We build and repair probe cards, the circuit boards with fine needles that touch a chip under test. Our benches need a hand-driven build and planarity station: it clamps a card above a flat conductive chuck, and the height at which each needle touches is read off.

1. Volume is 100 stations a year. Cost to make is at most €900 each, with little money for tooling.
2. It takes cards 101.6, 114.3, 146.05 and 165.1 mm wide and 1.5 to 3.2 mm thick. Only the outer 4 mm along each side edge is free for holding.
3. The chuck takes a 50.8 mm (2 inch) check wafer. Needles land within a 45 mm circle.
4. Needle tips hang 3 to 11 mm below the card's underside. The chuck reaches all of them, with a stop at each end.
5. One scale division is at most 3 µm of height, and so is backlash. The operator can set zero at any height, as the room drifts between 18 and 28 °C.
6. All needles together press with up to 25 N. The height holds when the hand lets go, and the control needs at most 0.2 N m.
7. The chuck is parallel to the card within 10 µm across its face, and can be corrected on the bench.
8. Our lamp box feeds the chuck at up to 10 V and 0.1 A through a 4 mm banana plug. The chuck is isolated from the frame by at least 1,000 MΩ at 500 V.
9. The contact face is wiped with isopropanol. It wears, so the operator must be able to change it without opening the station.
10. The card's round cable is 8.5 to 9 mm thick. A 50 N tug on it must not move the card.
11. It fits a bench space of 300 × 180 mm, 150 mm high, and weighs under 3 kg, as it is carried between benches.

## Design

**What the needles ask for**

1. **Stroke and load.** Needles 3 to 11 mm long need 8 mm of lift. I take 10 mm, from 12.6 to 2.6 mm under the card. At the top the drive lifts 25 N of needles, 13 N of return spring and about 3 N of moving parts, 41 N in all. Division, backlash and parallelism are all a few micrometres, so they decide the layout.

**Turning a dial into micrometres**

2. **A screw driving a wedge.** A vertical screw under the chuck is simplest, but its dial would sit under the box, out of reach. Bevel gears to bring it out would add backlash. An eccentric gives an uneven scale. I lay a 3/8-80 screw flat, with its dial at the left, and let it push a 2:5 wedge. One turn advances 0.3175 mm and lifts 0.3175 × 0.4 = 0.127 mm. Fifty lines make 2.54 µm each.

3. **Why 2:5.** The wedge travels 25 mm for 10 mm of lift. A 1:5 wedge would lift only 5 mm in that travel, short of the 8 mm needed. The price of the fine scale is 25 / 0.3175 = 79 turns from stop to stop.

4. **Holding and turning.** The wedge's 22° slope would run back, but the thread's lead angle is 0.6°, so the thread holds. At a greased friction of 0.15 the wedge needs about 45 N, including its 15 N spring but not side friction in the guides. That is 45 N × 4.66 mm × 0.184 = 0.04 N m at the dial, plus up to 0.02 N m of grease drag.

5. **Backlash.** The stainless spindle is lapped to its bronze nut with 0.01 mm of play. This gives 0.01 × tan 30° × 0.4 = 2.3 µm at the chuck. Heights are read on the way up.

6. **Stops at the screw.** A pinned collar meets the nut at the bottom and the spindle's shoulder meets it at the top. A hard twist at a stop therefore never loads the wedge.

**Keeping the chuck level**

7. **Wedge beside the ram.** With the wedge under the ram, only about 30 mm of height is left for guiding. With 0.01 mm of play that tilts the chuck 0.01 / 30 × 50.8 = 17 µm either way. I put the wedge 13 mm in front, so the ram passes it to a second bush under the floor. The lands then span 73.5 mm, and tilt falls to 7 µm either way. A fork carries the lift across to the ram and rides on a 6 mm pin that stops rotation. With needles spread evenly round the axis, the off-centre push also holds the ram to one side of its play.

8. **Levelling below, not above.** Shims under the rails would have to be found again for every card width. Instead the lower bush shifts on its screws. The upper bush's 8 mm land lets the ram lean 0.01 / 8, which is 0.08 mm at the lower bush and about 60 µm across the chuck.

**Holding four card widths in 4 mm of margin**

9. **Rails on fixed holes.** A sliding jaw would need its own guide and lock, and would spoil the level. Two rails screw down, each to one of four pairs of tapped holes. Each ledge carries 3.2 mm of the card. It is 1.4 mm deep, less than the thinnest card, so a strip under two thumbscrews always presses on the board. Two small screws per rail support the strip's outer side at the card's height.

**A live chuck on a metal frame**

10. **Insulate below a screwed joint.** The brass chuck, plated with nickel and gold, has an M5 stem and unscrews by hand. It sits on a stainless seat, bonded into a G10 sleeve with a 1.5 mm flange and wall, and that into the ram. Wire and insulation stay in place when the chuck is changed.

**Reading and zeroing**

11. **Dial and zero.** The frame between track and card grows about 1 µm per degree more than the stack inside it. The dial is therefore clamped by a knob and turns free when that is slackened. It travels with the screw, so a pointer lies along it for the whole stroke, with a mark every five turns.

**Frame and cost**

12. **Cast aluminium body.** Cutting it from solid starts with a block of about 183 × 124 × 91 mm, 5.5 kg, for a part near 1 kg. Die casting tools don't pay at 100 a year. In iron the body would weigh 2.7 times as much and the station would pass 3 kg. Sand casting in A356 with one core suits the small tooling budget. It asks for draft, 6 to 7 mm walls and machining stock on the seats.

13. **Rear plate as cable arm.** One 6 mm plate closes the back, carries the jack and reaches out to the cable clamp. This saves a bracket.

**How the pieces are made**

- Body: sand cast, stress-relieved, milled and painted. The rail seats and the upper bush's bore are cut in one set-up.
- Rails, strips, cable clamp, fork, track: milled. The rails' feet are lapped as a pair, since their ledges set the level.
- Wedge (O1 tool steel) and ram (C45): machined, hardened and ground.
- Spindle, nut, bushes, dial, knob, chuck, seat, insulator, collar, thumbscrews: turned. Spindle and nut stay a pair.
- Nameplate, rear plate, oil cover, keyed washer, pointer, window: laser cut. Only the pointer is bent.
- Springs: coiled.
- Bought: balls, dowels, spring pin, screws, plain and wave washers, grommet, clip, banana jack with its nut, wire and ring terminal for the lead.

**Order of assembly**

1. Bond the upper bush and press the guide pin into the body. Fit window, grommet and oil cover.
2. Bring in fork, ball and ram spring from the front and up onto the pin.
3. Bond insulator and seat into the ram. Lower it through bush, spring and fork, tighten the set screw, then fit the lower bush from below.
4. Hold the ram up, slide in the track with wedge and spring as far as its fence, and screw it down.
5. Fit spindle, nut and collar as one unit, then pointer, dial, washers and knob.
6. Connect the lead to the seat and screw on the chuck. Solder the lead to the jack and close the rear.
7. Screw on the rails, sweep an indicator from ledges to chuck, and set the lower bush. Add support screws, strips and thumbscrews, then the nameplate.

**Check against the brief**

1. Cost: not costed, so €900 isn't shown; all pieces and the assembly have to be priced at 100 a year before release. The sand-cast body, laser-cut covers and bought balls and pins serve it.
2. Cards: met for all four widths and all thicknesses, using 3.2 mm of margin. Above about 2 mm the strips are lifted by hand, and the support screws are reset for each thickness with the strip off.
3. Chuck: met. It is 50.8 mm across, with 49.4 mm flat inside the bevel.
4. Reach: met, 2.6 to 12.6 mm, with two stops.
5. Division: met, 2.54 µm. Backlash: 2.3 µm calculated, to be tested. Zero at any height: met.
6. Holding: met by the thread's angle. Torque: about 0.06 N m calculated, to be tested. Run dry it may pass 0.2 N m, so it must be kept greased.
7. Parallelism: to be tested. The guide's play alone could take 7 of the 10 µm, and level is checked again whenever the rails move. Needles bunched at one edge can change the ram's lean within this play, so the test has to include them. Correction on the bench: met, up to about 60 µm across the chuck, but its screws are under the floor, so the station has to stand on blocks for it.
8. Plug: met. Insulation: to be tested on every station.
9. Chuck change: met, by hand from above. Wiping: isopropanol doesn't harm the gold, but it can craze the acrylic window, which has to become polycarbonate, milled because a laser chars it.
10. Cable tug: not met. The station weighs 2.7 × 9.81 = 26 N, so a level pull of 50 N slides or tips it with the card, and may bring it off the bench. Before release it needs a bench clamp that is released by hand and has stood this pull. Still to be worked out are where it can hold the body without upsetting the chuck's level, and how thick a bench edge it has to span, which the brief doesn't give. The model doesn't have this bench clamp yet. The cable clamp's own grip is still to be tested.
11. Size: met, 254 × 153 mm and 134 mm high over knob, cable clamp and raised thumbscrews. Mass: met, 2.7 kg. Neither figure includes the bench clamp, which still has to be checked against both limits.

One more trade-off: the window over the dial shows the drum only above about 2 mm of lift, and is partly covered by the left rail at the two widest settings. Where it shows no lines the pointer serves alone, and as it lies under the left wing, it has to be read from low in front.

design.py (build123d, millimetres) builds the pieces and their assembly, and ends with product, the parts list, where each made piece names the folder of its shop programs. Its other words: bodies: what moves as one, the first standing still; joins: how the copies of a body hold; joints: a tree, each at 0 in the pose drawn; after: joints that move first; holds_by: the pair that keeps a setting, or hand, or load; stops: copies that meet at the end of a range; followers: pushed along until they touch; springs: their two ends; order: each copy with the way it comes from, and how far; show: about six seconds of the product at work; comes_out: pulls right out; along: threaded on before the wire is fixed; carries: the load of its use; yearly: how many are made in a year; spec: the ratings, loads, sizes and flows of such a product; harnesses: wires and cables with their ends, holds and runs, cut to length. Part 1 of 2:

FILE: design.py
import math

from build123d import *


# Metric threads and usual edges
COARSE = {2.5: 0.45, 3: 0.5, 4: 0.7, 5: 0.8, 6: 1}
CLEAR = {2.5: 2.9, 3: 3.4, 4: 4.5}
CHIP_ROOM = 2  # pitches drilled beyond the tap
EDGE, CHAMFER, RELIEF, ROOT_R = 0.3, 0.5, 2, 0.5
PLAY, PIN_FIT, BOND = 0.03, 0.03, 0.05  # slip fit, grip of dowels and balls, room for adhesive
FLUTE_D, FLUTE_DEPTH = 1.5, 0.2

# Body
SPAN, DEPTH, CORNER_R = 183, 122, 3
BOX_Z, WING_Z, DECK_Z, BOSS_Z, SEAT_Z = 18, 82, 86, 90, 91
AXIS_Z = (BOX_Z + DECK_Z) / 2
BOX_W, BOX_R, RIM, RIM_R = 124, 7, 1.5, 1
FRONT_Y, REAR_Y = -DEPTH / 2 - RIM, DEPTH / 2
DECK_X, SEAT_X, SEAT_Y = 46, 48, 38.5
SEAT_STEP, SEAT_MOUTH = 0.5, 5
BOSS_D, LUG_D, SPOT_D, SPOT_DEPTH = 50.5, 13.5, 32, 0.5
FOOT_W, FOOT_X, FOOT_Y = 13, 52.5, 54
COVER_HOLES = [(x, AXIS_Z + z) for z in (27, -27) for x in (-53.5, 53.5)]
HAUNCH_X, HAUNCH_Z = 64.5, 76.5  # under each wing
BLEND, DRAFT = 3, 1.2
WALL, SIDE_WALL, GUSSET = 6, 7, 9
STOCK, END_STOCK, PARTING_Z = 2.5, 4, 84.5
CEILING_Z, SPOT_Z = DECK_Z - WALL, BOX_Z + 2  # the deck's underside, and the spot faces under the floor
PAD_L, PAD_W, PAD_Y, PAD_Z = 78, 46, -7, 26  # seat of the track
NUT_X, NUT_SEAT_D = -59.5, 36
DIAL_ROOM_D, DIAL_ROOM_X = 64, -64.5
SEAT_TAP, COVER_TAP, SCREW_SPOT_D = 10.5, 7.5, 10  # the seats are tapped right through the wings
PORT_D = 10  # oil port over the spindle's tip and the wedge's heel

# Rails and card clamps
CARDS = (101.6, 114.3, 146.05, 165.1)  # probe cards of 4, 4.5, 5.75 and 6.5 inch
RAIL_IN = 6.35  # screw line to inner face
RAIL_XS = [(card + RAIL_IN) / 2 for card in CARDS]
RAIL_X, RAIL_SCREW_Y, THUMB_Y = RAIL_XS[-1], 47.5, 38
SEAT_HOLES = [(side * x, y) for y in (-RAIL_SCREW_Y, RAIL_SCREW_Y) for side in (-1, 1) for x in RAIL_XS]
RAIL_W, RAIL_H, RAIL_R = 12.3, 31, 2
LEDGE_W, LEDGE_DEPTH = 3.6, 1.4  # cards of 1.5 to 3.2 mm stand proud, so the strip squeezes them
HEELS = [(3, -30), (3, 30)]  # screws under the strip, backed out level with the card's top so that it lies flat
HEEL_L, HEEL_TAP = 8, 9
RAIL_GRIP, RAIL_CBORE, RAIL_TAP = 21, 7.5, 12
NOTCH_W, NOTCH_Z = 17.5, 6.5
STRIP_T, STRIP_BEVEL, STRIP_HOLE, STRIP_LIFT = 4, 1.8, 5, 2.2
LEAD_IN, LEAD_ANGLE = 1.2, 30  # under each end of the strip, so that the card lifts it
THUMB_D, THUMB_RIM, THUMB_FLUTES = 12.5, 3.4, 36
THUMB_NECK_D, THUMB_NECK, THUMB_BEVEL = 10, 2.2, 1
THUMB_L = 14
STRIP_Z = SEAT_Z + RAIL_H
THUMB_Z = STRIP_Z + STRIP_T + STRIP_LIFT

# Chuck, its seat and the insulator
CHUCK_D, CHUCK_T, CHUCK_Z, CHUCK_BEVEL = 50.8, 9.5, 98.5, 0.7  # wafer chuck, 2 inch: needles land on it or on a check wafer
STEM_D, STEM_L, STEM_TAP = 5, 9, 10.5  # the chuck unscrews by hand for replating
NECK_D, NECK_T, INSULATOR_T = 25, 7, 1.5
SHANK_D, SHANK_L, SLEEVE_D, SLEEVE_L = 8, 9, 11, 10  # the seat is bonded in the insulator, and that in the ram
SOCKET_DRILL, SOCKET_REAM = (SLEEVE_D - 0.2, SLEEVE_L + 2), (SLEEVE_D, SLEEVE_L + 1)  # diameter and depth
LUG_Y, LUG_T, LUG_TAP = 11.5, 0.8, 5.5  # the lead's ring terminal, on a flat at the seat's rear
NECK_Z, LUG_Z = CHUCK_Z - NECK_T, CHUCK_Z - NECK_T / 2

# Wedge and track; they lie in front of the ram
PITCH, SLOPE, TRAVEL = 25.4 / 80, 2 / 5, 25  # 0.127 mm of lift a turn, to needles 3 to 12 mm under the card
WEDGE_X, WEDGE_Y, BED_Z = -38, -13, 35  # the foot of its heel
WEDGE_L, WEDGE_W, WEDGE_H, TOE_L, TOE_H, SOLE_R = 51, 13.95, 24, 17, 11, 1
ANVIL_T, ANVIL_Y, ANVIL_Z = 6, 17, 8  # reaches back from the heel to the spindle
RAMP_FOOT = WEDGE_L - TOE_L
RAMP_TOP = RAMP_FOOT - (WEDGE_H - TOE_H) / SLOPE
POCKET_D, POCKET_L, POCKET_Z = 7.5, 35, TOE_H / 2
GUIDE_D, GUIDE_L = 5, 35  # keeps the spring straight
TRACK_L, TRACK_W, TRACK_H, TRACK_END_H = 90, 30, 14, 20
CHANNEL_W, CROSS_SLOT, OVERRUN = 14, 7, 1  # the wedge never meets the track's end
GAP_W, GAP_R = 16, 3  # where the ram passes the track
KEEPER_X = -41.5  # a screw head that keeps the sprung wedge in the track
TRACK_HOLES = [(-30, -11), (24, 11)]
TRACK_SCREWS = [(x, WEDGE_Y + y) for x, y in TRACK_HOLES]
FENCE_Y = WEDGE_Y + TRACK_W / 2  # the step in the body that squares the track
END_X = WEDGE_X + WEDGE_L + TRAVEL + OVERRUN
SPRING_X = WEDGE_X + WEDGE_L - POCKET_L
WEDGE_SPRING = dict(wire=0.7, outer=7, active_coils=28, free_length=80, fitted_length=END_X - SPRING_X)

# Ram, fork and the two bushes; the wedge pushes between the bushes and holds the ram to one side of each
BORE_D, TAIL_BORE, LAND, RAM_PLAY = 16, 10, 8, 0.01  # each bush is honed to its ram
BUSH_D, BUSH_L, LIP_D, LIP_T, LIP_SEAT_D = 22, 13, 24, 1.5, 24.5  # bonded in, so its bore stays as honed
TAIL_BUSH_D, TAIL_FLANGE_D, TAIL_FLANGE_T, TAIL_HOLE = 14, 30, 4, 3.6  # shifted on its screws to level the chuck
TAIL_ROOM_D, TAIL_SEAT_D, TAIL_PCD = 15, 32, 22
TAIL_HOLES = [(p.position.X, p.position.Y) for p in PolarLocations(TAIL_PCD / 2, 3, 90)]
BALL_X, BALL_D, BALL_SUNK = -6, 10, 1.4  # in the fork, over the wedge
BALL_DRILL, BALL_REAM = (9.8, 4.29), (BALL_D - PIN_FIT, 3.2)  # the ball bears on the drill's cone
FORK_D, FORK_T, FORK_HUB = 27, 8, 2  # the hub centres the spring and bears on the ram's shoulder
FORK_W, FORK_L, FORK_SLOT, FORK_ROOT = 14, 34, 6.05, 23.5  # the wedge presses one flank on the pin
FLAT_Y, FLAT_L, UNDERCUT_D = 4.2, 6, 8.9  # the ram's flat for the set screw, and its grinding relief
PIN_X, PIN_D, PIN_PROUD, PIN_MOUTH = 28.5, 6, 0.5, 7
PIN_L, SET_SCREW_L = 40, 8
BUSH_Z = BOSS_Z - SPOT_DEPTH - BUSH_L
BALL_Z = BED_Z + TOE_H + (WEDGE_X + RAMP_FOOT - BALL_X) * SLOPE + BALL_D / 2 * math.hypot(1, SLOPE)
FORK_Z = BALL_Z - BALL_SUNK
RAM_D, RAM_TAIL_D = BORE_D - RAM_PLAY, TAIL_BORE - RAM_PLAY
RAM_Z = SPOT_Z - TAIL_FLANGE_T - TRAVEL * SLOPE - CHAMFER
RAM_L, RAM_TAIL_L, FLAT_Z = NECK_Z - INSULATOR_T - RAM_Z, FORK_Z + FORK_T + FORK_HUB - RAM_Z, FORK_Z + FORK_T / 2 - RAM_Z
RAM_SPRING = dict(wire=1.2, outer=25.6, active_coils=3, free_length=38, fitted_length=CEILING_Z - FORK_Z - FORK_T)

# Spindle and nut
SCREW_D, NOSE_D, NOSE_L = 9.525, 8, 15.5  # 3/8-80 UNS, lapped to 0.01 of play in its own nut
TIP_D, TIP_SUNK = 5, 0.7  # the ball that pushes the wedge
TIP_DRILL, TIP_REAM = (4.8, 2.17), (TIP_D - PIN_FIT, 1.6)
SHOULDER_D, SHOULDER_T, JOURNAL_D = 14, 15.5, 10
KEY_D, KEY_FLATS, KEY_L, KEY_SUNK = 8, 6.5, 3, 0.5  # two flats for the keyed washer, which start inside the dial's bore
TAIL_D, TAIL_L, KNOB_TAP = 6, 8, 8.5
SPIGOT_D, SPIGOT_L, BARREL_D, NUT_L = 16, 4.5, 17, 22.5
SHROUD_BORE, SHROUD_L = 14.5, 14.5  # the barrel runs on into the dial and covers the thread
BARREL_END = NUT_L - SPIGOT_L + SHROUD_L
FLANGE_D, FLANGE_T, FLANGE_SINK, NUT_PCD = 35, 3.5, 6.72, 26
COLLAR_D, COLLAR_T = 15, 10
CROSS_PIN_X, CROSS_PIN_D, CROSS_PIN_L = -51, 3, 14
COLLAR_X = NUT_X + SPIGOT_L + COLLAR_T
NOSE_X = WEDGE_X - TIP_D / 2 + TIP_SUNK
SCREW_L = NOSE_X - NOSE_L - (NUT_X + SPIGOT_L - NUT_L) + TRAVEL  # the shoulder meets the nut at the top of the stroke
SHOULDER = NOSE_L + SCREW_L + SHOULDER_T
NUT_HOLES = [(p.position.X, p.position.Y) for p in PolarLocations(NUT_PCD / 2, 3)]

# Dial, lock knob, pointer and window
DIAL_X, DIAL_D, DIAL_L, DIAL_BEVEL = -91, 61, 32, 0.5
GRIP_D, GRIP_L, GRIP_FLUTES = 62.5, 3.5, 168
TICKS, TICK_LONG, TICK_SHORT = 50, 27, 20
LINE_DEPTH, ENGRAVED = 0.45, 0.3  # the dial's 60 degree vees, and other marks
ZERO_D, ZERO_Z = 2, 24  # a dot on the zero line
RECESS_D, RECESS_L = 18, SHOULDER - NOSE_X + DIAL_X  # passes over the nut
KEYED_SEAT_D, KEYED_SUNK = 16.5, 1.5  # the keyed washer is let in, so it stays on its flats with the knob slack
JOURNAL_L = DIAL_L - RECESS_L - KEYED_SUNK - KEY_SUNK
TAIL = SHOULDER + JOURNAL_L + KEY_L
KNOB_D, KNOB_L, KNOB_FLUTES = 16.5, 13, 48
KNOB_NECK_D, KNOB_NECK, WASHER_T = 13, 5, 0.5
KEYED_D, KEYED_T, KEYED_PLAY = 16, 3, 0.2  # this washer keeps a slipping dial from undoing the knob
KEYED_X = DIAL_X - DIAL_L + KEYED_SUNK
KNOB_X = KEYED_X - KEYED_T - WASHER_T
POINTER_ANGLE, POINTER_R = 72, 31.5  # its edge lies along the drum's front, ten divisions from the window's line
POINTER_L, POINTER_W, POINTER_T, POINTER_FOOT = 34, 10, 1.5, 52  # it overlaps the lines all through the stroke, and ends short of the grip
POINTER_HOLES = [(r, POINTER_W / 2) for r in (40, 47)]
POINTER_SEAT = [(POINTER_R + 4, POINTER_W / 2), (POINTER_FOOT - 4.5, POINTER_W / 2)]
POINTER_SEAT_W, MARK_W, MARK_L = 14, 0.3, 4
MARKS = [NUT_X - DIAL_X - turns * PITCH for turns in range(0, round(TRAVEL / PITCH), 5)]  # the drum's edge counts turns on them
WINDOW_X, WINDOW_W, WINDOW_L, WINDOW_R = -77, 21, 38, 5.5
WINDOW_T, WINDOW_LEDGE, WINDOW_PLAY, INDEX_W = 2, 1.2, 0.3, 0.6  # thickness and ledge
WINDOW_Z = SEAT_Z - SEAT_STEP - WINDOW_T

# Covers, jack and cable clamp
PLATE_W, PLATE_H, PLATE_R, PLATE_T = 118.5, 65, 5.5, 1.5
DISC_X, DISC_D, DISC_T, DISC_SCREW_Y = -26.5, 25.4, 0.8, 8.5
REAR_T, ARM_X, ARM_ANGLE = 6, 53, 15
ARM_ROOT_Z, ARM_ELBOW_Z = 58, 78  # the arm's lower edge
JACK_X, JACK_D, JACK_L, JACK_HOLE = -32, 8, 19, 8.3
GROMMET_AT, GROMMET_D, LEAD_D = (8, 45), 5, 1.3  # the lead passes the deck behind the chuck
CLIP_EYE = 2  # the lead's height over the rear plate
CLAMP_X, CLAMP_Z, CLAMP_PITCH, CLAMP_SINK = 103.3, 120.3, 14.2, 9.4
CLAMP_W, CLAMP_H, CLAMP_R = 25.4, 12, 1
BLOCK_T, CAP_T, CABLE_D = 12, 8, 8  # squeezes a cable of 8.5 to 9 mm, led in by chamfered lips
BLOCK_HOLE = 4.3

UP = (Align.CENTER, Align.CENTER, Align.MIN)
CUT = Mode.SUBTRACT


def rod(d, z0, z1, mode=Mode.ADD):
    with Locations((0, 0, min(z0, z1))):
        Cylinder(d / 2, abs(z1 - z0), align=UP, mode=mode)


def blind(d, z0, z1):
    """A drilled hole from z0, at full size as far as z1, with its point."""
    rod(d, z0, z1, CUT)
    with Locations(Location((0, 0, z1), (0 if z1 > z0 else 180, 0, 0))):
        Cone(d / 2, 0, 0.3 * d, align=UP, mode=CUT)


def tapped(d, z0, z1):
    rod(d, z0, z1, CUT)
    blind(d - COARSE[d], z0, z1 + math.copysign(CHIP_ROOM * COARSE[d], z1 - z0))


def stud(piece, d, z0, z1):
    """A thread from a shoulder at z0 to its tip at z1, with relief and chamfer."""
    start = z0 + math.copysign(RELIEF, z1 - z0)
    rod(d - 1.4 * COARSE[d], z0, start)
    rod(d, start, z1)
    chamfer(rims(piece, (d, z1)), 0.7 * COARSE[d])


def knurl(d, flutes, z0, z1):
    with PolarLocations((d + FLUTE_D) / 2 - FLUTE_DEPTH, flutes):
        rod(FLUTE_D, z0, z1, CUT)


def socket(drilled, reamed):
    blind(drilled[0], 0, drilled[1])
    rod(reamed[0], 0, reamed[1], CUT)


def rims(piece, *circles):
    """The round edges at each (diameter, height)."""
    return [e for e in piece.edges().filter_by(GeomType.CIRCLE)
            if any(abs(2 * e.radius - d) + abs(e.arc_center.Z - z) < 1e-3 for d, z in circles)]


def on_spindle(x):
    """A place on the spindle's axis, with z pointing out toward the dial."""
    return Location((x, 0, AXIS_Z), (0, -90, 0))


def on_pointer(x):
    """The same, with x turned toward the pointer's edge."""
    return on_spindle(x) * Rot(0, 0, -POINTER_ANGLE)


def box_half(z):
    return BOX_W / 2 - (WING_Z - z) * math.tan(math.radians(DRAFT))


def mirrored(corners):
    return corners + [(-x, y, r) for x, y, r in reversed(corners)]


def outline(corners):
    """A face through corners (x, y, radius)."""
    with BuildSketch() as face:
        Polygon(*[c[:2] for c in corners], align=None)
        for x, y, r in corners:
            if r:
                fillet(face.vertices().sort_by_distance((x, y, 0))[0], r)
    return face.sketch


RIM_OUTLINE = mirrored([(box_half(BOX_Z), BOX_Z, BOX_R), (box_half(DECK_Z), DECK_Z, BOX_R)])
FORK_FRONT = WEDGE_Y - BALL_X - FORK_D / 2
FORK_OUTLINE = [(-FORK_D / 2, FORK_D / 2, 13), (4, FORK_D / 2, 13), (FORK_L, FORK_W / 2, 2), (FORK_L, -FORK_W / 2, 2),
                (0, FORK_FRONT, 13), (-FORK_D / 2, FORK_FRONT, 7)]
MAST_IN, MAST_OUT, MAST_TOP = CLAMP_X - CLAMP_W / 2, CLAMP_X + CLAMP_W / 2, CLAMP_Z + CLAMP_H / 2
MAST_FOOT = DECK_Z + (MAST_IN - ARM_X) * math.tan(math.radians(ARM_ANGLE))
REAR_HALF = box_half(BOX_Z)
REAR_OUTLINE = [(-REAR_HALF, BOX_Z, BOX_R), (REAR_HALF, BOX_Z, BOX_R), (REAR_HALF, ARM_ROOT_Z, 8), (MAST_OUT, ARM_ELBOW_Z, 8),
                (MAST_OUT, MAST_TOP, CLAMP_R), (MAST_IN, MAST_TOP, CLAMP_R), (MAST_IN, MAST_FOOT, 4),
                (ARM_X, DECK_Z, 8), (-REAR_HALF, DECK_Z, BOX_R)]


def make_casting():
    """The outside of the body as cast, with stock on wings, boss, feet and ends."""
    top = SEAT_Z + STOCK
    slope_x = DECK_X + (SEAT_X - DECK_X) * (top - DECK_Z) / (SEAT_Z - DECK_Z)
    end, lean = REAR_Y + END_STOCK, math.tan(math.radians(DRAFT))
    section = outline(mirrored([(box_half(BOX_Z), BOX_Z, BOX_R), (box_half(HAUNCH_Z - 2), HAUNCH_Z - 2, BLEND), (HAUNCH_X, HAUNCH_Z, 2),
                                (HAUNCH_X + (WING_Z - HAUNCH_Z) * lean, WING_Z, BLEND), (SPAN / 2, WING_Z, 2.5),
                                (SPAN / 2 - (top - WING_Z) * lean, top, 0), (slope_x, top, 0), (DECK_X, DECK_Z, BLEND)]))
    with BuildPart() as casting:
        with BuildSketch(Plane.XZ):
            add(section)
        extrude(amount=end + RIM, both=True)
        with BuildSketch(Plane.XY.offset(DECK_Z)) as boss:
            Circle(BOSS_D / 2)
            with Locations((PIN_X, 0)):
                Circle(LUG_D / 2)
            with Locations((DISC_X, 0)):
                Circle(DISC_D / 2)
            fillet(boss.vertices().filter_by(lambda v: abs(v.Y) > 1), 6)
        extrude(amount=BOSS_Z + STOCK - DECK_Z, taper=10)
        fillet(casting.faces().filter_by(Plane.XY).filter_by_position(Axis.Z, DECK_Z - 0.1, DECK_Z + 0.1)[0].inner_wires()[0].edges(), 4)
        box = casting.part
        with BuildSketch(Plane.XY.offset(BOX_Z + WALL - 1)):
            with GridLocations(2 * FOOT_X, 2 * FOOT_Y, 2, 2):
                RectangleRounded(FOOT_W, FOOT_W, 4)
        feet = extrude(amount=-(BOX_Z + WALL - 1 + STOCK), taper=2.5)
        fillet(new_edges(box, feet, combined=casting.part), BLEND)
        with BuildSketch(Plane.YZ):
            side = [(end - abs(z - PARTING_Z) * lean, z) for z in (-STOCK, PARTING_Z, top)]
            Polygon(*side, *[(-y - RIM, z) for y, z in reversed(side)], align=None)
        extrude(amount=SPAN, both=True, mode=Mode.INTERSECT)
    return casting.part


def make_tunnel():
    """The cored room from front to rear; its filled corners take the cover screws."""
    x, low, high = box_half(AXIS_Z) - SIDE_WALL, BOX_Z + WALL, CEILING_Z
    section = outline(mirrored([(x - GUSSET, low, 4), (x, low + GUSSET, 4), (x, high - GUSSET, 4), (x - GUSSET, high, 4)]))
    with BuildPart() as tunnel:
        with BuildSketch(Plane.XZ):
            add(section)
        extrude(amount=REAR_Y + 10, both=True)
        with BuildSketch(Plane.XY.offset(low)), Locations((0, PAD_Y)):
            RectangleRounded(PAD_L, PAD_W, 5)
        extrude(amount=PAD_Z + STOCK - low, taper=3, mode=CUT)
        fillet([e for f in tunnel.faces().filter_by(Plane.XY) for w in f.inner_wires() for e in w.edges()], 2)
    return tunnel.part


def make_body():
    casting, tunnel, rim = make_casting(), make_tunnel(), outline(RIM_OUTLINE)
    with BuildPart() as body:
        add(casting)
        with BuildSketch():
            RectangleRounded(SPAN, DEPTH, CORNER_R)
        extrude(amount=SEAT_Z, mode=Mode.INTERSECT)
        with BuildSketch(Plane.XZ.offset(DEPTH / 2)):
            add(rim)
        extrude(amount=RIM)
        fillet(body.faces().sort_by(Axis.Y)[0].edges(), RIM_R)
        add(tunnel, mode=CUT)
        # Track seat and its fence, relief between the rail seats, top of the boss
        with Locations((0, FENCE_Y - PAD_W / 2, PAD_Z)):
            Box(PAD_L + 2, PAD_W, 5, align=UP, mode=CUT)
        with Locations((0, 0, SEAT_Z - SEAT_STEP)):
            Box(SPAN + 2, 2 * SEAT_Y, 5, align=UP, mode=CUT)
        with Locations((0, 0, BOSS_Z)):
            Box(2 * DECK_X, DEPTH, 5, align=UP, mode=CUT)
        # Bores in the deck
        rod(SPOT_D, BOSS_Z, BOSS_Z - SPOT_DEPTH, CUT)
        rod(LIP_SEAT_D, BOSS_Z, BOSS_Z - SPOT_DEPTH - LIP_T, CUT)
        for x, y, d in [(0, 0, BUSH_D), (DISC_X, 0, PORT_D), (*GROMMET_AT, GROMMET_D)]:
            with Locations((x, y)):
                rod(d, BOSS_Z, CEILING_Z, CUT)
        with Locations((PIN_X, 0, BOSS_Z)):
            CounterSinkHole((PIN_D - PIN_FIT) / 2, PIN_MOUTH / 2, BOSS_Z - CEILING_Z, 90)
        with Locations((DISC_X, DISC_SCREW_Y), (DISC_X, -DISC_SCREW_Y)):
            tapped(2.5, BOSS_Z, BOSS_Z - COVER_TAP)
        # M4 holes of the rail seats
        with Locations(*[(x, y, SEAT_Z) for x, y in SEAT_HOLES]):
            CounterSinkHole(2, SEAT_MOUTH / 2, 1, 90)
            tapped(4, 0, -SEAT_TAP)
        # Window
        with BuildSketch(Plane.XY.offset(WINDOW_Z)):
            with Locations((WINDOW_X, 0)):
                RectangleRounded(WINDOW_W, WINDOW_L, WINDOW_R)
        extrude(amount=WINDOW_T, mode=CUT)
        with BuildSketch(Plane.XY.offset(WINDOW_Z)):
            with Locations((WINDOW_X, 0)):
                RectangleRounded(WINDOW_W - 2 * WINDOW_LEDGE, WINDOW_L - 2 * WINDOW_LEDGE, WINDOW_R - WINDOW_LEDGE)
        extrude(amount=WING_Z - 1 - WINDOW_Z, mode=CUT)
        # Seat of the spindle nut and room for the dial
        with Locations(on_spindle(0)):
            rod(DIAL_ROOM_D, -DIAL_ROOM_X, SPAN, CUT)
            rod(NUT_SEAT_D, -NUT_X, SPAN, CUT)
            rod(SPIGOT_D, -NUT_X, -NUT_X - WALL, CUT)
            with Locations(*NUT_HOLES):
                rod(3, -NUT_X, -NUT_X - WALL, CUT)
        # Seat of the pointer
        with BuildSketch(Plane(on_pointer(NUT_X))):
            SlotArc(Edge.make_line(*POINTER_SEAT), POINTER_SEAT_W)
        extrude(amount=WALL, mode=CUT)
        with Locations(on_pointer(NUT_X)), Locations(*POINTER_HOLES):
            tapped(3, 0, -COVER_TAP)
        # Threads for nameplate and rear plate
        with Locations(*[Location((x, FRONT_Y, z), (90, 0, 0)) for x, z in COVER_HOLES]):
            tapped(3, 0, -COVER_TAP)
        with Locations(*[Location((x, REAR_Y, z), (-90, 0, 0)) for x, z in COVER_HOLES]):
            tapped(4, 0, -COVER_TAP)
        # Spot-faced holes for the track screws
        with Locations(*TRACK_SCREWS):
            rod(CLEAR[4], BOX_Z, PAD_Z, CUT)
            rod(SCREW_SPOT_D, BOX_Z, SPOT_Z, CUT)
        # Seat of the tail bush
        rod(TAIL_SEAT_D, BOX_Z, SPOT_Z, CUT)
        rod(TAIL_ROOM_D, BOX_Z, PAD_Z + STOCK, CUT)
        with Locations(*TAIL_HOLES):
            rod(3, BOX_Z, PAD_Z + STOCK, CUT)
    return body.part


def make_left_rail():
    """The screw line is x = 0, and the card lies toward -x."""
    with BuildPart() as rail:
        with Locations((RAIL_W / 2 - RAIL_IN, 0)):
            Box(RAIL_W, DEPTH, RAIL_H, align=UP)
        fillet(rail.edges().filter_by(Axis.Z).group_by(Axis.X)[-1], RAIL_R)
        with Locations((-RAIL_IN, 0, RAIL_H)):
            Box(2 * LEDGE_W, DEPTH, 2 * LEDGE_DEPTH, mode=CUT)
        with GridLocations(0, 2 * RAIL_SCREW_Y, 1, 2):
            rod(CLEAR[4], 0, RAIL_H, CUT)
            rod(RAIL_CBORE, RAIL_GRIP, RAIL_H, CUT)
        with GridLocations(0, 2 * THUMB_Y, 1, 2):
            tapped(4, RAIL_H, RAIL_H - RAIL_TAP)
        with Locations(*HEELS):
            tapped(3, RAIL_H, RAIL_H - HEEL_TAP)
    return rail.part


def make_right_rail():
    plain = make_left_rail()
    with BuildPart() as rail:
        add(plain)
        with Locations((0, 0, NOTCH_Z)):
            Box(2 * RAIL_W, NOTCH_W, RAIL_H, align=UP, mode=CUT)
    return rail.part


def make_clamp_strip():
    end = DEPTH / 2
    side = outline(mirrored([(end - LEAD_IN / math.tan(math.radians(LEAD_ANGLE)), 0, 0), (end, LEAD_IN, 0), (end, STRIP_T, 0)]))
    with BuildPart() as strip:
        with BuildSketch(Plane.YZ):
            add(side)
        extrude(amount=RAIL_W / 2, both=True)
        chamfer(strip.edges().filter_by(Axis.Y).group_by(Axis.Z)[-1], STRIP_BEVEL)
        with GridLocations(0, 2 * THUMB_Y, 1, 2):
            Hole(STRIP_HOLE / 2)
    return strip.part


def make_thumbscrew():
    top = THUMB_NECK + THUMB_RIM
    with BuildPart() as screw:
        rod(THUMB_D, THUMB_NECK, top)
        rod(THUMB_NECK_D, 0, THUMB_NECK)
        stud(screw, 4, 0, -THUMB_L)
        chamfer(rims(screw, (THUMB_D, THUMB_NECK), (THUMB_D, top)), EDGE)
        chamfer(rims(screw, (THUMB_NECK_D, 0)), THUMB_BEVEL)
        knurl(THUMB_D, THUMB_FLUTES, THUMB_NECK, top)
    return screw.part


def make_chuck():
    with BuildPart() as chuck:
        rod(CHUCK_D, 0, CHUCK_T)
        stud(chuck, STEM_D, 0, -STEM_L)
        chamfer(rims(chuck, (CHUCK_D, CHUCK_T)), CHUCK_BEVEL)
        chamfer(rims(chuck, (CHUCK_D, 0)), CHAMFER)
    return chuck.part


def make_chuck_seat():
    with BuildPart() as seat:
        rod(NECK_D, 0, NECK_T)
        rod(SHANK_D - BOND, 0, -SHANK_L)
        chamfer(rims(seat, (NECK_D, 0), (NECK_D, NECK_T), (SHANK_D - BOND, -SHANK_L)), EDGE)
        tapped(STEM_D, NECK_T, NECK_T - STEM_TAP)
        with Locations(Location((0, LUG_Y, NECK_T / 2), (-90, 0, 0))):
            Box(NECK_D, NECK_T, NECK_D, align=UP, mode=CUT)
            tapped(3, 0, -LUG_TAP)
    return seat.part


def make_insulator():
    with BuildPart() as insulator:
        rod(NECK_D, 0, INSULATOR_T)
        rod(SLEEVE_D - BOND, 0, -SLEEVE_L)
        chamfer(rims(insulator, (NECK_D, 0), (SLEEVE_D - BOND, -SLEEVE_L)), EDGE)
        Hole(SHANK_D / 2)
    return insulator.part


def make_ram():
    with BuildPart() as ram:
        rod(RAM_TAIL_D, 0, RAM_TAIL_L - RELIEF)
        rod(UNDERCUT_D, RAM_TAIL_L - RELIEF, RAM_TAIL_L)
        rod(RAM_D, RAM_TAIL_L, RAM_L)
        chamfer(rims(ram, (RAM_TAIL_D, 0), (RAM_D, RAM_TAIL_L), (RAM_D, RAM_L)), CHAMFER)
        fillet(rims(ram, (UNDERCUT_D, RAM_TAIL_L - RELIEF), (UNDERCUT_D, RAM_TAIL_L)), ROOT_R)
        with Locations(Location((0, FLAT_Y, FLAT_Z), (-90, 0, 0))):
            Box(RAM_D, FLAT_L, RAM_D, align=UP, mode=CUT)
        with Locations(Location((0, 0, RAM_L), (180, 0, 0))):
            socket(SOCKET_DRILL, SOCKET_REAM)
    return ram.part


def make_guide_bush():
    with BuildPart() as bush:
        rod(BUSH_D - PLAY, 0, BUSH_L)
        rod(LIP_D, BUSH_L - LIP_T, BUSH_L)
        chamfer(rims(bush, (BUSH_D - PLAY, 0), (LIP_D, BUSH_L - LIP_T), (LIP_D, BUSH_L)), EDGE)
        Hole(BORE_D / 2)
        rod(BORE_D + 1, 0, BUSH_L - LAND, CUT)
    return bush.part


def make_tail_bush():
    with BuildPart() as bush:
        rod(TAIL_FLANGE_D, 0, TAIL_FLANGE_T)
        rod(TAIL_BUSH_D, 0, LAND)
        chamfer(rims(bush, (TAIL_FLANGE_D, 0), (TAIL_FLANGE_D, TAIL_FLANGE_T), (TAIL_BUSH_D, LAND)), EDGE)
        Hole(TAIL_BORE / 2)
        with Locations(*TAIL_HOLES):
            Hole(TAIL_HOLE / 2)
    return bush.part


def make_fork():
    plan = outline(FORK_OUTLINE[::-1])
    with BuildPart() as fork:
        with BuildSketch():
            add(plan)
            with Locations((FORK_L, 0)):
                SlotOverall(2 * (FORK_L - FORK_ROOT), FORK_SLOT, mode=CUT)
        extrude(amount=FORK_T)
        rod(BUSH_D, FORK_T, FORK_T + FORK_HUB)
        Hole(TAIL_BORE / 2)
        with Locations((BALL_X, WEDGE_Y)):
            socket(BALL_DRILL, BALL_REAM)
        with Locations(Location((0, 0, FORK_T / 2), (-90, 0, 0))):
            rod(4, 0, FORK_D, CUT)
    return fork.part


def make_wedge():
    with BuildPart() as wedge:
        with BuildSketch(Plane.XZ.offset(WEDGE_W / 2)):
            Polygon((0, 0), (WEDGE_L, 0), (WEDGE_L, TOE_H), (RAMP_FOOT, TOE_H), (RAMP_TOP, WEDGE_H), (0, WEDGE_H), align=None)
        extrude(amount=-WEDGE_W / 2 - ANVIL_Y)
        fillet(wedge.edges().filter_by(Axis.Y).group_by(Axis.Z)[0], SOLE_R)
        with BuildSketch(Plane.XZ.offset(-WEDGE_W / 2)):
            Rectangle(WEDGE_L, WEDGE_H, align=Align.MIN)
            with Locations((0, ANVIL_Z)):
                Rectangle(ANVIL_T, WEDGE_H, align=Align.MIN, mode=CUT)
        extrude(amount=-ANVIL_Y, mode=CUT)
        fillet([e for e in wedge.edges().filter_by(Plane.XZ) if e.is_interior], ROOT_R)
        with Locations(Location((WEDGE_L, 0, POCKET_Z), (0, 90, 0))):
            blind(POCKET_D, 0, -POCKET_L)
    return wedge.part


def make_track():
    bed = BED_Z - PAD_Z
    to_end = (Align.MAX, Align.CENTER, Align.MIN)
    with BuildPart() as track:
        Box(TRACK_L, TRACK_W, TRACK_END_H, align=UP)
        with Locations((END_X, 0, TRACK_H)):
            Box(TRACK_L, TRACK_W, TRACK_END_H, align=to_end, mode=CUT)
        with Locations((END_X, 0, bed)):
            Box(TRACK_L, CHANNEL_W, TRACK_H, align=to_end, mode=CUT)
            Box(CROSS_SLOT, TRACK_W, TRACK_H, align=to_end, mode=CUT)
        with Locations(Location((END_X, 0, bed + POCKET_Z), (0, 90, 0))):
            rod(GUIDE_D - PIN_FIT, 0, TRACK_L / 2 - END_X, CUT)
        with BuildSketch(), Locations((0, -WEDGE_Y)):
            RectangleRounded(GAP_W, GAP_W, GAP_R)
        extrude(amount=TRACK_H, mode=CUT)
        with Locations(*TRACK_HOLES):
            Hole(2)
        with Locations((KEEPER_X, 0)):
            Hole(1.5)
    return track.part


def make_spindle():
    flange, key = SHOULDER - SHOULDER_T, SHOULDER + JOURNAL_L
    with BuildPart() as spindle:
        rod(NOSE_D - PLAY, 0, NOSE_L)
        rod(SCREW_D, NOSE_L, flange - RELIEF)
        rod(SCREW_D - 1.4 * PITCH, flange - RELIEF, flange)
        rod(SHOULDER_D, flange, SHOULDER)
        rod(JOURNAL_D - PLAY, SHOULDER, key)
        rod(KEY_D, key, TAIL)
        stud(spindle, TAIL_D, TAIL, TAIL + TAIL_L)
        chamfer(rims(spindle, (SCREW_D, NOSE_L)), CHAMFER)
        chamfer(rims(spindle, (NOSE_D - PLAY, 0), (SHOULDER_D, flange), (JOURNAL_D - PLAY, key), (KEY_D, TAIL)), EDGE)
        with Locations((0, 0, key)), GridLocations(KEY_FLATS + KEY_D, 0, 2, 1):
            Box(KEY_D, KEY_D, KEY_L, align=UP, mode=CUT)
        socket(TIP_DRILL, TIP_REAM)
        with Locations(Location((0, 0, NOSE_X - CROSS_PIN_X), (90, 0, 0))):
            Hole(CROSS_PIN_D / 2)
    return spindle.part


def make_spindle_nut():
    with BuildPart() as nut:
        rod(SPIGOT_D - PLAY, -SPIGOT_L, 0)
        rod(FLANGE_D, 0, FLANGE_T)
        rod(BARREL_D, FLANGE_T, BARREL_END)
        chamfer(rims(nut, (SPIGOT_D - PLAY, -SPIGOT_L), (FLANGE_D, 0), (FLANGE_D, FLANGE_T), (BARREL_D, BARREL_END)), EDGE)
        Hole(SCREW_D / 2)
        rod(SHROUD_BORE, BARREL_END - SHROUD_L, BARREL_END, CUT)
        with Locations(*[(x, y, FLANGE_T) for x, y in NUT_HOLES]):
            CounterSinkHole(CLEAR[3] / 2, FLANGE_SINK / 2, FLANGE_T, 90)
    return nut.part


def make_stop_collar():
    with BuildPart() as collar:
        rod(COLLAR_D, 0, COLLAR_T)
        chamfer(collar.edges().filter_by(GeomType.CIRCLE), EDGE)
        Hole(NOSE_D / 2)
        with Locations(Location((0, 0, COLLAR_X - CROSS_PIN_X), (90, 0, 0))):
            Hole(CROSS_PIN_D / 2)
    return collar.part


def make_dial():
    with BuildPart() as dial:
        rod(DIAL_D, 0, DIAL_L - GRIP_L)
        rod(GRIP_D, DIAL_L - GRIP_L, DIAL_L)
        chamfer(rims(dial, (DIAL_D, 0), (GRIP_D, DIAL_L)), DIAL_BEVEL)
        chamfer(rims(dial, (GRIP_D, DIAL_L - GRIP_L)), EDGE)
        Hole(JOURNAL_D / 2)
        rod(RECESS_D, 0, RECESS_L, CUT)
        rod(KEYED_SEAT_D, DIAL_L - KEYED_SUNK, DIAL_L, CUT)
        knurl(GRIP_D, GRIP_FLUTES, DIAL_L - GRIP_L, DIAL_L)
        # One division is 2.54 microns of lift
        for first, length in ((0, TICK_LONG), (360 / TICKS, TICK_SHORT)):
            with BuildSketch(), PolarLocations(DIAL_D / 2 - LINE_DEPTH + 1, TICKS // 2, first):
                RegularPolygon(1, 3, rotation=180)
            extrude(amount=length, mode=CUT)
        with Locations(Location((DIAL_D / 2, 0, ZERO_Z), (0, 90, 0))):
            blind(ZERO_D, 0, -ENGRAVED)
    return dial.part


def make_keyed_washer():
    with BuildPart() as washer:
        rod(KEYED_D, 0, KEYED_T)
        with BuildSketch():
            Circle((KEY_D + KEYED_PLAY) / 2)
            Rectangle(KEY_FLATS + KEYED_PLAY, KEYED_D, mode=Mode.INTERSECT)
        extrude(amount=KEYED_T, mode=CUT)
    return washer.part


def make_pointer():
    """The dial is read against its edge at y = 0."""
    face = POINTER_R + POINTER_T
    section = outline([(POINTER_R, 0, 2 * POINTER_T), (POINTER_FOOT, 0, 0), (POINTER_FOOT, POINTER_T, 0),
                       (face, POINTER_T, POINTER_T), (face, POINTER_L, 0), (POINTER_R, POINTER_L, 0)])
    with BuildPart() as pointer:
        with BuildSketch(Plane.XZ):
            add(section)
        extrude(amount=-POINTER_W)
        with Locations(*POINTER_HOLES):
            Hole(CLEAR[3] / 2)
        with Locations(*[(face, MARK_L / 2, z) for z in MARKS]):
            Box(2 * ENGRAVED, MARK_L, MARK_W, mode=CUT)
    return pointer.part


def make_lock_knob():
    with BuildPart() as knob:
        rod(KNOB_NECK_D, 0, KNOB_NECK)
        rod(KNOB_D, KNOB_NECK, KNOB_L)
        chamfer(rims(knob, (KNOB_NECK_D, 0), (KNOB_D, KNOB_NECK), (KNOB_D, KNOB_L)), CHAMFER)
        knurl(KNOB_D, KNOB_FLUTES, KNOB_NECK, KNOB_L)
        tapped(TAIL_D, 0, KNOB_TAP)
    return knob.part


def make_window():
    """It lies with its line downward, toward the dial."""
    with BuildPart() as window:
        with BuildSketch():
            RectangleRounded(WINDOW_W - 2 * WINDOW_PLAY, WINDOW_L - 2 * WINDOW_PLAY, WINDOW_R - WINDOW_PLAY)
        extrude(amount=WINDOW_T)
        with Locations((0, 0, WINDOW_T)):
            Box(WINDOW_W, INDEX_W, 2 * ENGRAVED, mode=CUT)
    return window.part


def make_oil_cover():
    with BuildPart() as cover:
        rod(DISC_D, 0, DISC_T)
        with GridLocations(0, 2 * DISC_SCREW_Y, 1, 2):
            Hole(CLEAR[2.5] / 2)
    return cover.part


def make_nameplate():
    with BuildPart() as plate:
        with BuildSketch():
            RectangleRounded(PLATE_W, PLATE_H, PLATE_R)
        extrude(amount=PLATE_T)
        with Locations(*[(x, z - AXIS_Z) for x, z in COVER_HOLES]):
            Hole(CLEAR[3] / 2)
    return plate.part


def make_rear_plate():
    face = outline(REAR_OUTLINE)
    with BuildPart() as plate:
        extrude(face, REAR_T)
        with Locations(*COVER_HOLES):
            Hole(CLEAR[4] / 2)
        with Locations((JACK_X, AXIS_Z)):
            Hole(JACK_HOLE / 2)
        with Locations((CLAMP_X, CLAMP_Z, REAR_T)), GridLocations(CLAMP_PITCH, 0, 2, 1):
            CounterSinkHole(CLEAR[4] / 2, CLAMP_SINK / 2, counter_sink_angle=90)
    return plate.part


def cable_jaw(thickness, hole):
    """Half of the cable clamp; its groove lies in the top face."""
    with BuildPart() as jaw:
        Box(CLAMP_W, CLAMP_H, thickness, align=UP)
        fillet(jaw.edges().filter_by(Axis.Z), CLAMP_R)
        chamfer(jaw.edges().group_by(Axis.Z)[-1], EDGE)
        with Locations((0, 0, thickness)):
            Cylinder(CABLE_D / 2, CLAMP_H, rotation=(90, 0, 0), mode=CUT)
        with BuildSketch(Plane.XZ), Locations((0, thickness)):
            RegularPolygon(CABLE_D / 2 + CHAMFER, 4)
        extrude(amount=CLAMP_H, both=True, mode=CUT)
        with GridLocations(CLAMP_PITCH, 0, 2, 1):
            Hole(hole / 2)
    return jaw.part


def make_cable_block():
    return cable_jaw(BLOCK_T, BLOCK_HOLE)


def make_cable_cap():
    return cable_jaw(CAP_T, 4)


def coil(wire, outer, fitted_length, **_):
    with BuildPart() as spring:
        rod(outer, 0, fitted_length)
        Hole(outer / 2 - wire)
    return spring.part


def make_ram_spring():
    return coil(**RAM_SPRING)


def make_wedge_spring():
    return coil(**WEDGE_SPRING)


# Bought parts
def hexagon(across_flats, z0, z1):
    with BuildPart() as prism:
        with BuildSketch(Plane.XY.offset(z0)):
            RegularPolygon(across_flats / 2, 6, major_radius=False)
        extrude(amount=z1 - z0)
    return prism.part


def make_cap_screw(d, length):
    head, key = {3: (5.5, 2.5), 4: (7, 3)}[d]
    with BuildPart() as screw:
        rod(head, 0, d)
        rod(d, 0, -length)
        chamfer(rims(screw, (head, d), (d, -length)), d / 10)
        add(hexagon(key, d / 2, d), mode=CUT)
    return screw.part


def make_countersunk_screw(d, length):
    with BuildPart() as screw:
        with Locations((0, 0, -0.62 * d)):
            Cone(d / 2, 1.12 * d, 0.62 * d, align=UP)
        rod(d, 0, -length)
        add(hexagon(d / 2 + 0.5, -0.44 * d, 0), mode=CUT)
    return screw.part


def make_set_screw(d, length):
    with BuildPart() as screw:
        rod(d, 0, -length)
        chamfer(rims(screw, (d, -length)), d / 10)
        add(hexagon(d / 2, -d / 2, 0), mode=CUT)
    return screw.part


def make_slotted_screw():
    with BuildPart() as screw:
        rod(5.6, 0, 1.8)
        fillet(rims(screw, (5.6, 1.8)), 1.2)
        rod(3, 0, -8)
        with Locations((0, 0, 1.8)):
            Box(6, 0.8, 1.8, mode=CUT)
    return screw.part


def make_cross_screw():
    with BuildPart() as screw:
        rod(5, 0, 2.1)
        fillet(rims(screw, (5, 2.1)), 1.1)
        rod(2.5, 0, -6)
        with Locations((0, 0, 2.1)), PolarLocations(0, 2, 0, 180):
            Box(2.7, 0.6, 2.4, mode=CUT)
    return screw.part


def make_dowel(d, length):
    with BuildPart() as pin:
        rod(d, 0, length)
        chamfer(pin.edges().filter_by(GeomType.CIRCLE), d / 10)
    return pin.part


def make_spring_pin():
    with BuildPart() as pin:
        Cylinder(CROSS_PIN_D / 2, CROSS_PIN_L)
        chamfer(pin.edges().filter_by(GeomType.CIRCLE), EDGE)
        Hole(0.9)
        with Locations((CROSS_PIN_D / 2, 0)):
            Box(CROSS_PIN_D, 0.3, CROSS_PIN_L, mode=CUT)
    return pin.part


def make_ball(d):
    with BuildPart() as ball:
        Sphere(d / 2)
    return ball.part


def make_washer(bore, d):
    with BuildPart() as washer:
        rod(d, 0, WASHER_T)
        Hole(bore / 2)
    return washer.part


def make_grommet():
    with BuildPart() as grommet:
        rod(8, 0, 1.5)
        rod(GROMMET_D, 0, -WALL)
        rod(6.5, -WALL, -WALL - 1.5)
        Hole(LEAD_D / 2)
    return grommet.part


def make_jack():
    """Takes a 4 mm banana plug."""
    with BuildPart() as jack:
        rod(12, 0, 6)
        chamfer(rims(jack, (12, 6)), 1)
        rod(JACK_D, 0, -13)
        rod(2, -13, -JACK_L)
        rod(4, 6, -11, CUT)
    return jack.part


def make_jack_nut():
    with BuildPart() as nut:
        add(hexagon(13, 0, 4))
        Hole(JACK_D / 2)
    return nut.part


def make_lead_clip():
    with BuildPart() as clip:
        Box(10, 10, 1, align=UP)
        Box(5, 3.4, 2 * CLIP_EYE, align=UP)
        with Locations((0, 0, CLIP_EYE)):
            Cylinder(LEAD_D / 2, 5, rotation=(0, 90, 0), mode=CUT)
            Box(5, 0.7, CLIP_EYE, align=UP, mode=CUT)
    return clip.part

TO_FRONT, TO_REAR, DOWN = (90, 0, 0), (-90, 0, 0), (180, 0, 0)
THUMBS = [(x, y, THUMB_Z) for x in (-RAIL_X, RAIL_X) for y in (-THUMB_Y, THUMB_Y)]
HEAD_SUNK = (CLAMP_SINK - 2.24 * 4) / 2

if __name__ == "__main__":
    strip, thumbscrew, slotted = make_clamp_strip(), make_thumbscrew(), make_slotted_screw()
    assembly = Compound(children=[
        Location((0, 0, 0)) * make_body(),  # Body-1
        Location((0, 0, BUSH_Z)) * make_guide_bush(),  # Guide bush-1
        Location((0, 0, SPOT_Z - TAIL_FLANGE_T)) * make_tail_bush(),  # Tail bush-1
        *[Location((x, y, SPOT_Z - TAIL_FLANGE_T), DOWN) * make_washer(3.2, 7) for x, y in TAIL_HOLES],  # Bush washer
        *[Location((x, y, SPOT_Z - TAIL_FLANGE_T - WASHER_T), DOWN) * make_cap_screw(3, 10) for x, y in TAIL_HOLES],  # Bush screw
        Location((PIN_X, 0, BOSS_Z + PIN_PROUD - PIN_L)) * make_dowel(PIN_D, PIN_L),  # Guide pin-1
        Location((0, 0, RAM_Z)) * make_ram(),  # Ram-1
        Location((BALL_X, WEDGE_Y, BALL_Z)) * make_ball(BALL_D),  # Ram ball-1
        Location((0, 0, NECK_Z - INSULATOR_T)) * make_insulator(),  # Insulator-1
        Location((0, 0, NECK_Z)) * make_chuck_seat(),  # Chuck seat-1
        Location((0, 0, CHUCK_Z)) * make_chuck(),  # Chuck-1
        Location((0, LUG_Y + LUG_T, LUG_Z), TO_REAR) * make_cap_screw(3, 5),  # Lug screw-1
        Location((*GROMMET_AT, DECK_Z)) * make_grommet(),  # Grommet-1
        Location((0, 0, FORK_Z + FORK_T)) * make_ram_spring(),  # Ram spring-1
        Location((0, 0, FORK_Z)) * make_fork(),  # Fork-1
        Location((0, FLAT_Y + SET_SCREW_L, RAM_Z + FLAT_Z), TO_REAR) * make_set_screw(4, SET_SCREW_L),  # Set screw-1
        Location((0, WEDGE_Y, PAD_Z)) * make_track(),  # Track-1
        *[Location((x, y, SPOT_Z), DOWN) * make_cap_screw(4, 16) for x, y in TRACK_SCREWS],  # Track screw
        Location((TRACK_L / 2, WEDGE_Y, BED_Z + POCKET_Z), (0, -90, 0)) * make_dowel(GUIDE_D, GUIDE_L),  # Spring guide-1
        Location((WEDGE_X, WEDGE_Y, BED_Z)) * make_wedge(),  # Wedge-1
        Location((SPRING_X, WEDGE_Y, BED_Z + POCKET_Z), (0, 90, 0)) * make_wedge_spring(),  # Wedge spring-1
        Location((KEEPER_X, WEDGE_Y, BED_Z)) * make_cap_screw(3, 8),  # Keeper screw-1
        on_pointer(NUT_X) * make_pointer(),  # Pointer-1
        *[on_pointer(NUT_X - POINTER_T) * Location(at) * make_cap_screw(3, 8) for at in POINTER_HOLES],  # Pointer screw
        on_spindle(NUT_X) * make_spindle_nut(),  # Spindle nut-1
        *[on_spindle(NUT_X - FLANGE_T) * Location((x, y)) * make_countersunk_screw(3, 8) for x, y in NUT_HOLES],  # Flange screw
        on_spindle(NOSE_X) * make_spindle(),  # Spindle-1
        on_spindle(NOSE_X - TIP_SUNK) * make_ball(TIP_D),  # Spindle ball-1
        on_spindle(COLLAR_X) * make_stop_collar(),  # Stop collar-1
        Location((CROSS_PIN_X, 0, AXIS_Z), TO_FRONT) * make_spring_pin(),  # Spring pin-1
        on_spindle(DIAL_X) * make_dial(),  # Dial-1
        on_spindle(KEYED_X) * make_keyed_washer(),  # Keyed washer-1
        on_spindle(KEYED_X - KEYED_T) * make_washer(6.4, 12),  # Wave washer-1
        on_spindle(KNOB_X) * make_lock_knob(),  # Lock knob-1
        Location((WINDOW_X, 0, WINDOW_Z + WINDOW_T), DOWN) * make_window(),  # Window-1
        Location((DISC_X, 0, BOSS_Z)) * make_oil_cover(),  # Oil cover-1
        *[Location((DISC_X, y, BOSS_Z + DISC_T)) * make_cross_screw() for y in (-DISC_SCREW_Y, DISC_SCREW_Y)],  # Cover screw
        Location((-RAIL_X, 0, SEAT_Z), (0, 0, 180)) * make_left_rail(),  # Left rail-1
        Location((RAIL_X, 0, SEAT_Z)) * make_right_rail(),  # Right rail-1
        *[Location((x, y, SEAT_Z + RAIL_GRIP)) * make_cap_screw(4, 30) for x in (-RAIL_X, RAIL_X) for y in (-RAIL_SCREW_Y, RAIL_SCREW_Y)],  # Rail screw
        *[Location((side * (RAIL_X + x), y, STRIP_Z)) * make_set_screw(3, HEEL_L) for side in (-1, 1) for x, y in HEELS],  # Heel screw
        *[Location((x, 0, STRIP_Z)) * strip for x in (-RAIL_X, RAIL_X)],  # Clamp strip
        *[Location(at) * thumbscrew for at in THUMBS],  # Thumbscrew
        Location((0, REAR_Y + REAR_T, 0), TO_FRONT) * make_rear_plate(),  # Rear plate-1
        *[Location((x, REAR_Y + REAR_T, z), TO_REAR) * make_cap_screw(4, 12) for x, z in COVER_HOLES],  # Rear screw
        Location((JACK_X, REAR_Y + REAR_T, AXIS_Z), TO_REAR) * make_jack(),  # Jack-1
        Location((JACK_X, REAR_Y, AXIS_Z), TO_FRONT) * make_jack_nut(),  # Jack nut-1
        Location((0, REAR_Y, AXIS_Z), TO_FRONT) * make_lead_clip(),  # Lead clip-1
        Location((CLAMP_X, REAR_Y + REAR_T, CLAMP_Z), TO_REAR) * make_cable_block(),  # Cable block-1
        Location((CLAMP_X, REAR_Y + REAR_T + BLOCK_T + CAP_T, CLAMP_Z), TO_FRONT) * make_cable_cap(),  # Cable cap-1
        *[Location((CLAMP_X + s * CLAMP_PITCH / 2, REAR_Y + HEAD_SUNK, CLAMP_Z), TO_FRONT) * make_countersunk_screw(4, 25) for s in (-1, 1)],  # Block screw
        Location((0, FRONT_Y, AXIS_Z), TO_FRONT) * make_nameplate(),  # Nameplate-1
        *[Location((x, FRONT_Y - PLATE_T, z), (90, 0, slot)) * slotted for (x, z), slot in zip(COVER_HOLES, (65, 20, 110, 10))],  # Nameplate screw
    ])


def thread(male, d, pitch, z0, z1):
    return {"male": male, "d": d, "pitch": pitch, "from": [0, 0, z0], "to": [0, 0, z1]}


def made(folder, material, finish, *threads):
    return {"folder": folder, "material": material, "finish": finish} | ({"threads": list(threads)} if threads else {})


def copies(name, count):
    return [f"{name}-{n + 1}" for n in range(count)]


def put(names, way, travel):
    return {"put": [names] if isinstance(names, str) else names, "from": way, "travel": travel}


ALUMINIUM, FREE_STEEL, BRONZE, BLACK = "aluminium 6061-T6", "free-cutting steel 11SMnPb30", "bronze CuSn12", "black anodised"
ABOVE, BELOW, LEFT, RIGHT, FRONT, REAR = [0, 0, 1], [0, 0, -1], [-1, 0, 0], [1, 0, 0], [0, -1, 0], [0, 1, 0]
CLAMPS = ["front left screw", "rear left screw", "front right screw", "rear right screw"]
RAISED = 360 * TRAVEL / PITCH
KNOB_OFF = 360 * (NOSE_X - TAIL - TAIL_L - KNOB_X) / COARSE[TAIL_D]
CLAMPED, UNSCREWED = 360 * STRIP_LIFT / COARSE[4], -360 * (THUMB_L - STRIP_LIFT) / COARSE[4]

product = {
    "name": "Probe card build and planarity station",
    "yearly": 100,
    "pieces": {
        "Body": made("body", "aluminium A356", "#d9d4bf paint"),  # as cast and stress-relieved, with seats and bores left bare
        "Left rail": made("left_rail", ALUMINIUM, BLACK),
        "Right rail": made("right_rail", ALUMINIUM, BLACK),
        "Clamp strip": made("clamp_strip", ALUMINIUM, BLACK),
        "Thumbscrew": made("thumbscrew", "alloy steel 42CrMo4", "blackened steel", thread(True, 4, COARSE[4], -2, -THUMB_L)),
        "Chuck": made("chuck", "brass C360", "gold", thread(True, STEM_D, 0.8, -2, -STEM_L)),
        "Chuck seat": made("chuck_seat", "stainless steel 303", "stainless steel", thread(False, STEM_D, 0.8, NECK_T, NECK_T - STEM_TAP)),
        "Insulator": made("insulator", "G10 laminate", "dark grey plastic"),
        "Ram": made("ram", "steel C45", "steel"),
        "Guide bush": made("guide_bush", BRONZE, "bronze"),
        "Tail bush": made("tail_bush", BRONZE, "bronze"),
        "Fork": made("fork", FREE_STEEL, "blackened steel"),
        "Wedge": made("wedge", "tool steel O1", "steel"),
        "Track": made("track", BRONZE, "bronze"),
        "Ram spring": made("ram_spring", "spring steel", "steel"),
        "Wedge spring": made("wedge_spring", "spring steel", "steel"),
        "Spindle": made("spindle", "stainless steel 303", "stainless steel", thread(True, SCREW_D, PITCH, NOSE_L, NOSE_L + SCREW_L - 2),
                        thread(True, TAIL_D, 1, TAIL + RELIEF, TAIL + TAIL_L)),
        "Spindle nut": made("spindle_nut", BRONZE, "bronze", thread(False, SCREW_D, PITCH, -SPIGOT_L, NUT_L - SPIGOT_L)),
        "Stop collar": made("stop_collar", FREE_STEEL, "blackened steel"),
        "Dial": made("dial", ALUMINIUM, "aluminium"),
        "Keyed washer": made("keyed_washer", "stainless steel 304", "stainless steel"),
        "Pointer": made("pointer", "stainless steel 304", "stainless steel"),
        "Lock knob": made("lock_knob", "brass C360", "chrome", thread(False, TAIL_D, 1, 0, KNOB_TAP)),
        "Window": made("window", "acrylic", "clear"),
        "Oil cover": made("oil_cover", "aluminium 5052-H32", BLACK),
        "Nameplate": made("nameplate", "aluminium 5052-H32", "brushed aluminium"),
        "Rear plate": made("rear_plate", ALUMINIUM, BLACK),
        "Cable block": made("cable_block", ALUMINIUM, BLACK),
        "Cable cap": made("cable_cap", ALUMINIUM, BLACK),
        "Guide pin": {"bought": "ISO2338 6x40"},
        "Spring guide": {"bought": "ISO2338 5x35"},
        "Ram ball": {"bought": "BALL 10"},
        "Spindle ball": {"bought": "BALL 5"},
        "Spring pin": {"bought": "slotted spring pin ISO 8752 3 x 14", "material": "spring steel", "finish": "blackened steel",
                       "grams": 0.5},  # 3.4 across until its hole squeezes it
        "Wave washer": {"bought": "DIN137 M6"},
        "Set screw": {"bought": "ISO4026 M4x8"},
        "Heel screw": {"bought": "ISO4026 M3x8"},  # with a nylon locking patch
        "Lug screw": {"bought": "ISO4762 M3x5"},
        "Bush screw": {"bought": "ISO4762 M3x10"},
        "Bush washer": {"bought": "ISO7089 M3"},
        "Keeper screw": {"bought": "ISO4762 M3x8"},
        "Pointer screw": {"bought": "ISO4762 M3x8"},
        "Track screw": {"bought": "ISO4762 M4x16"},
        "Rail screw": {"bought": "ISO4762 M4x30"},
        "Rear screw": {"bought": "ISO4762 M4x12"},
        "Flange screw": {"bought": "ISO10642 M3x8"},
        "Block screw": {"bought": "ISO10642 M4x25"},
        "Cover screw": {"bought": "ISO7045 M2.5x6"},
        "Nameplate screw": {"bought": "slotted pan head screw ISO 1580 M3x8", "material": "stainless steel 304", "finish": "stainless steel",
                            "grams": 0.7, "threads": [thread(True, 3, 0.5, 0, -8)]},
        "Grommet": {"bought": "rubber grommet for a 5 mm hole in a 6 mm wall", "material": "rubber", "finish": "black rubber", "grams": 0.3},
        "Jack": {"bought": "insulated 4 mm banana panel jack, M8x0.75, 60 V 10 A", "material": "PA6", "finish": "black plastic", "grams": 4,
                 "threads": [thread(True, JACK_D, 0.75, 0, -13)]},  # its socket and tag are brass
        "Jack nut": {"bought": "ISO4035 M8x0.75"},
        "Lead clip": {"bought": "self-adhesive wire clip 10 x 10", "material": "PA6", "finish": "white plastic", "grams": 0.2},
    },
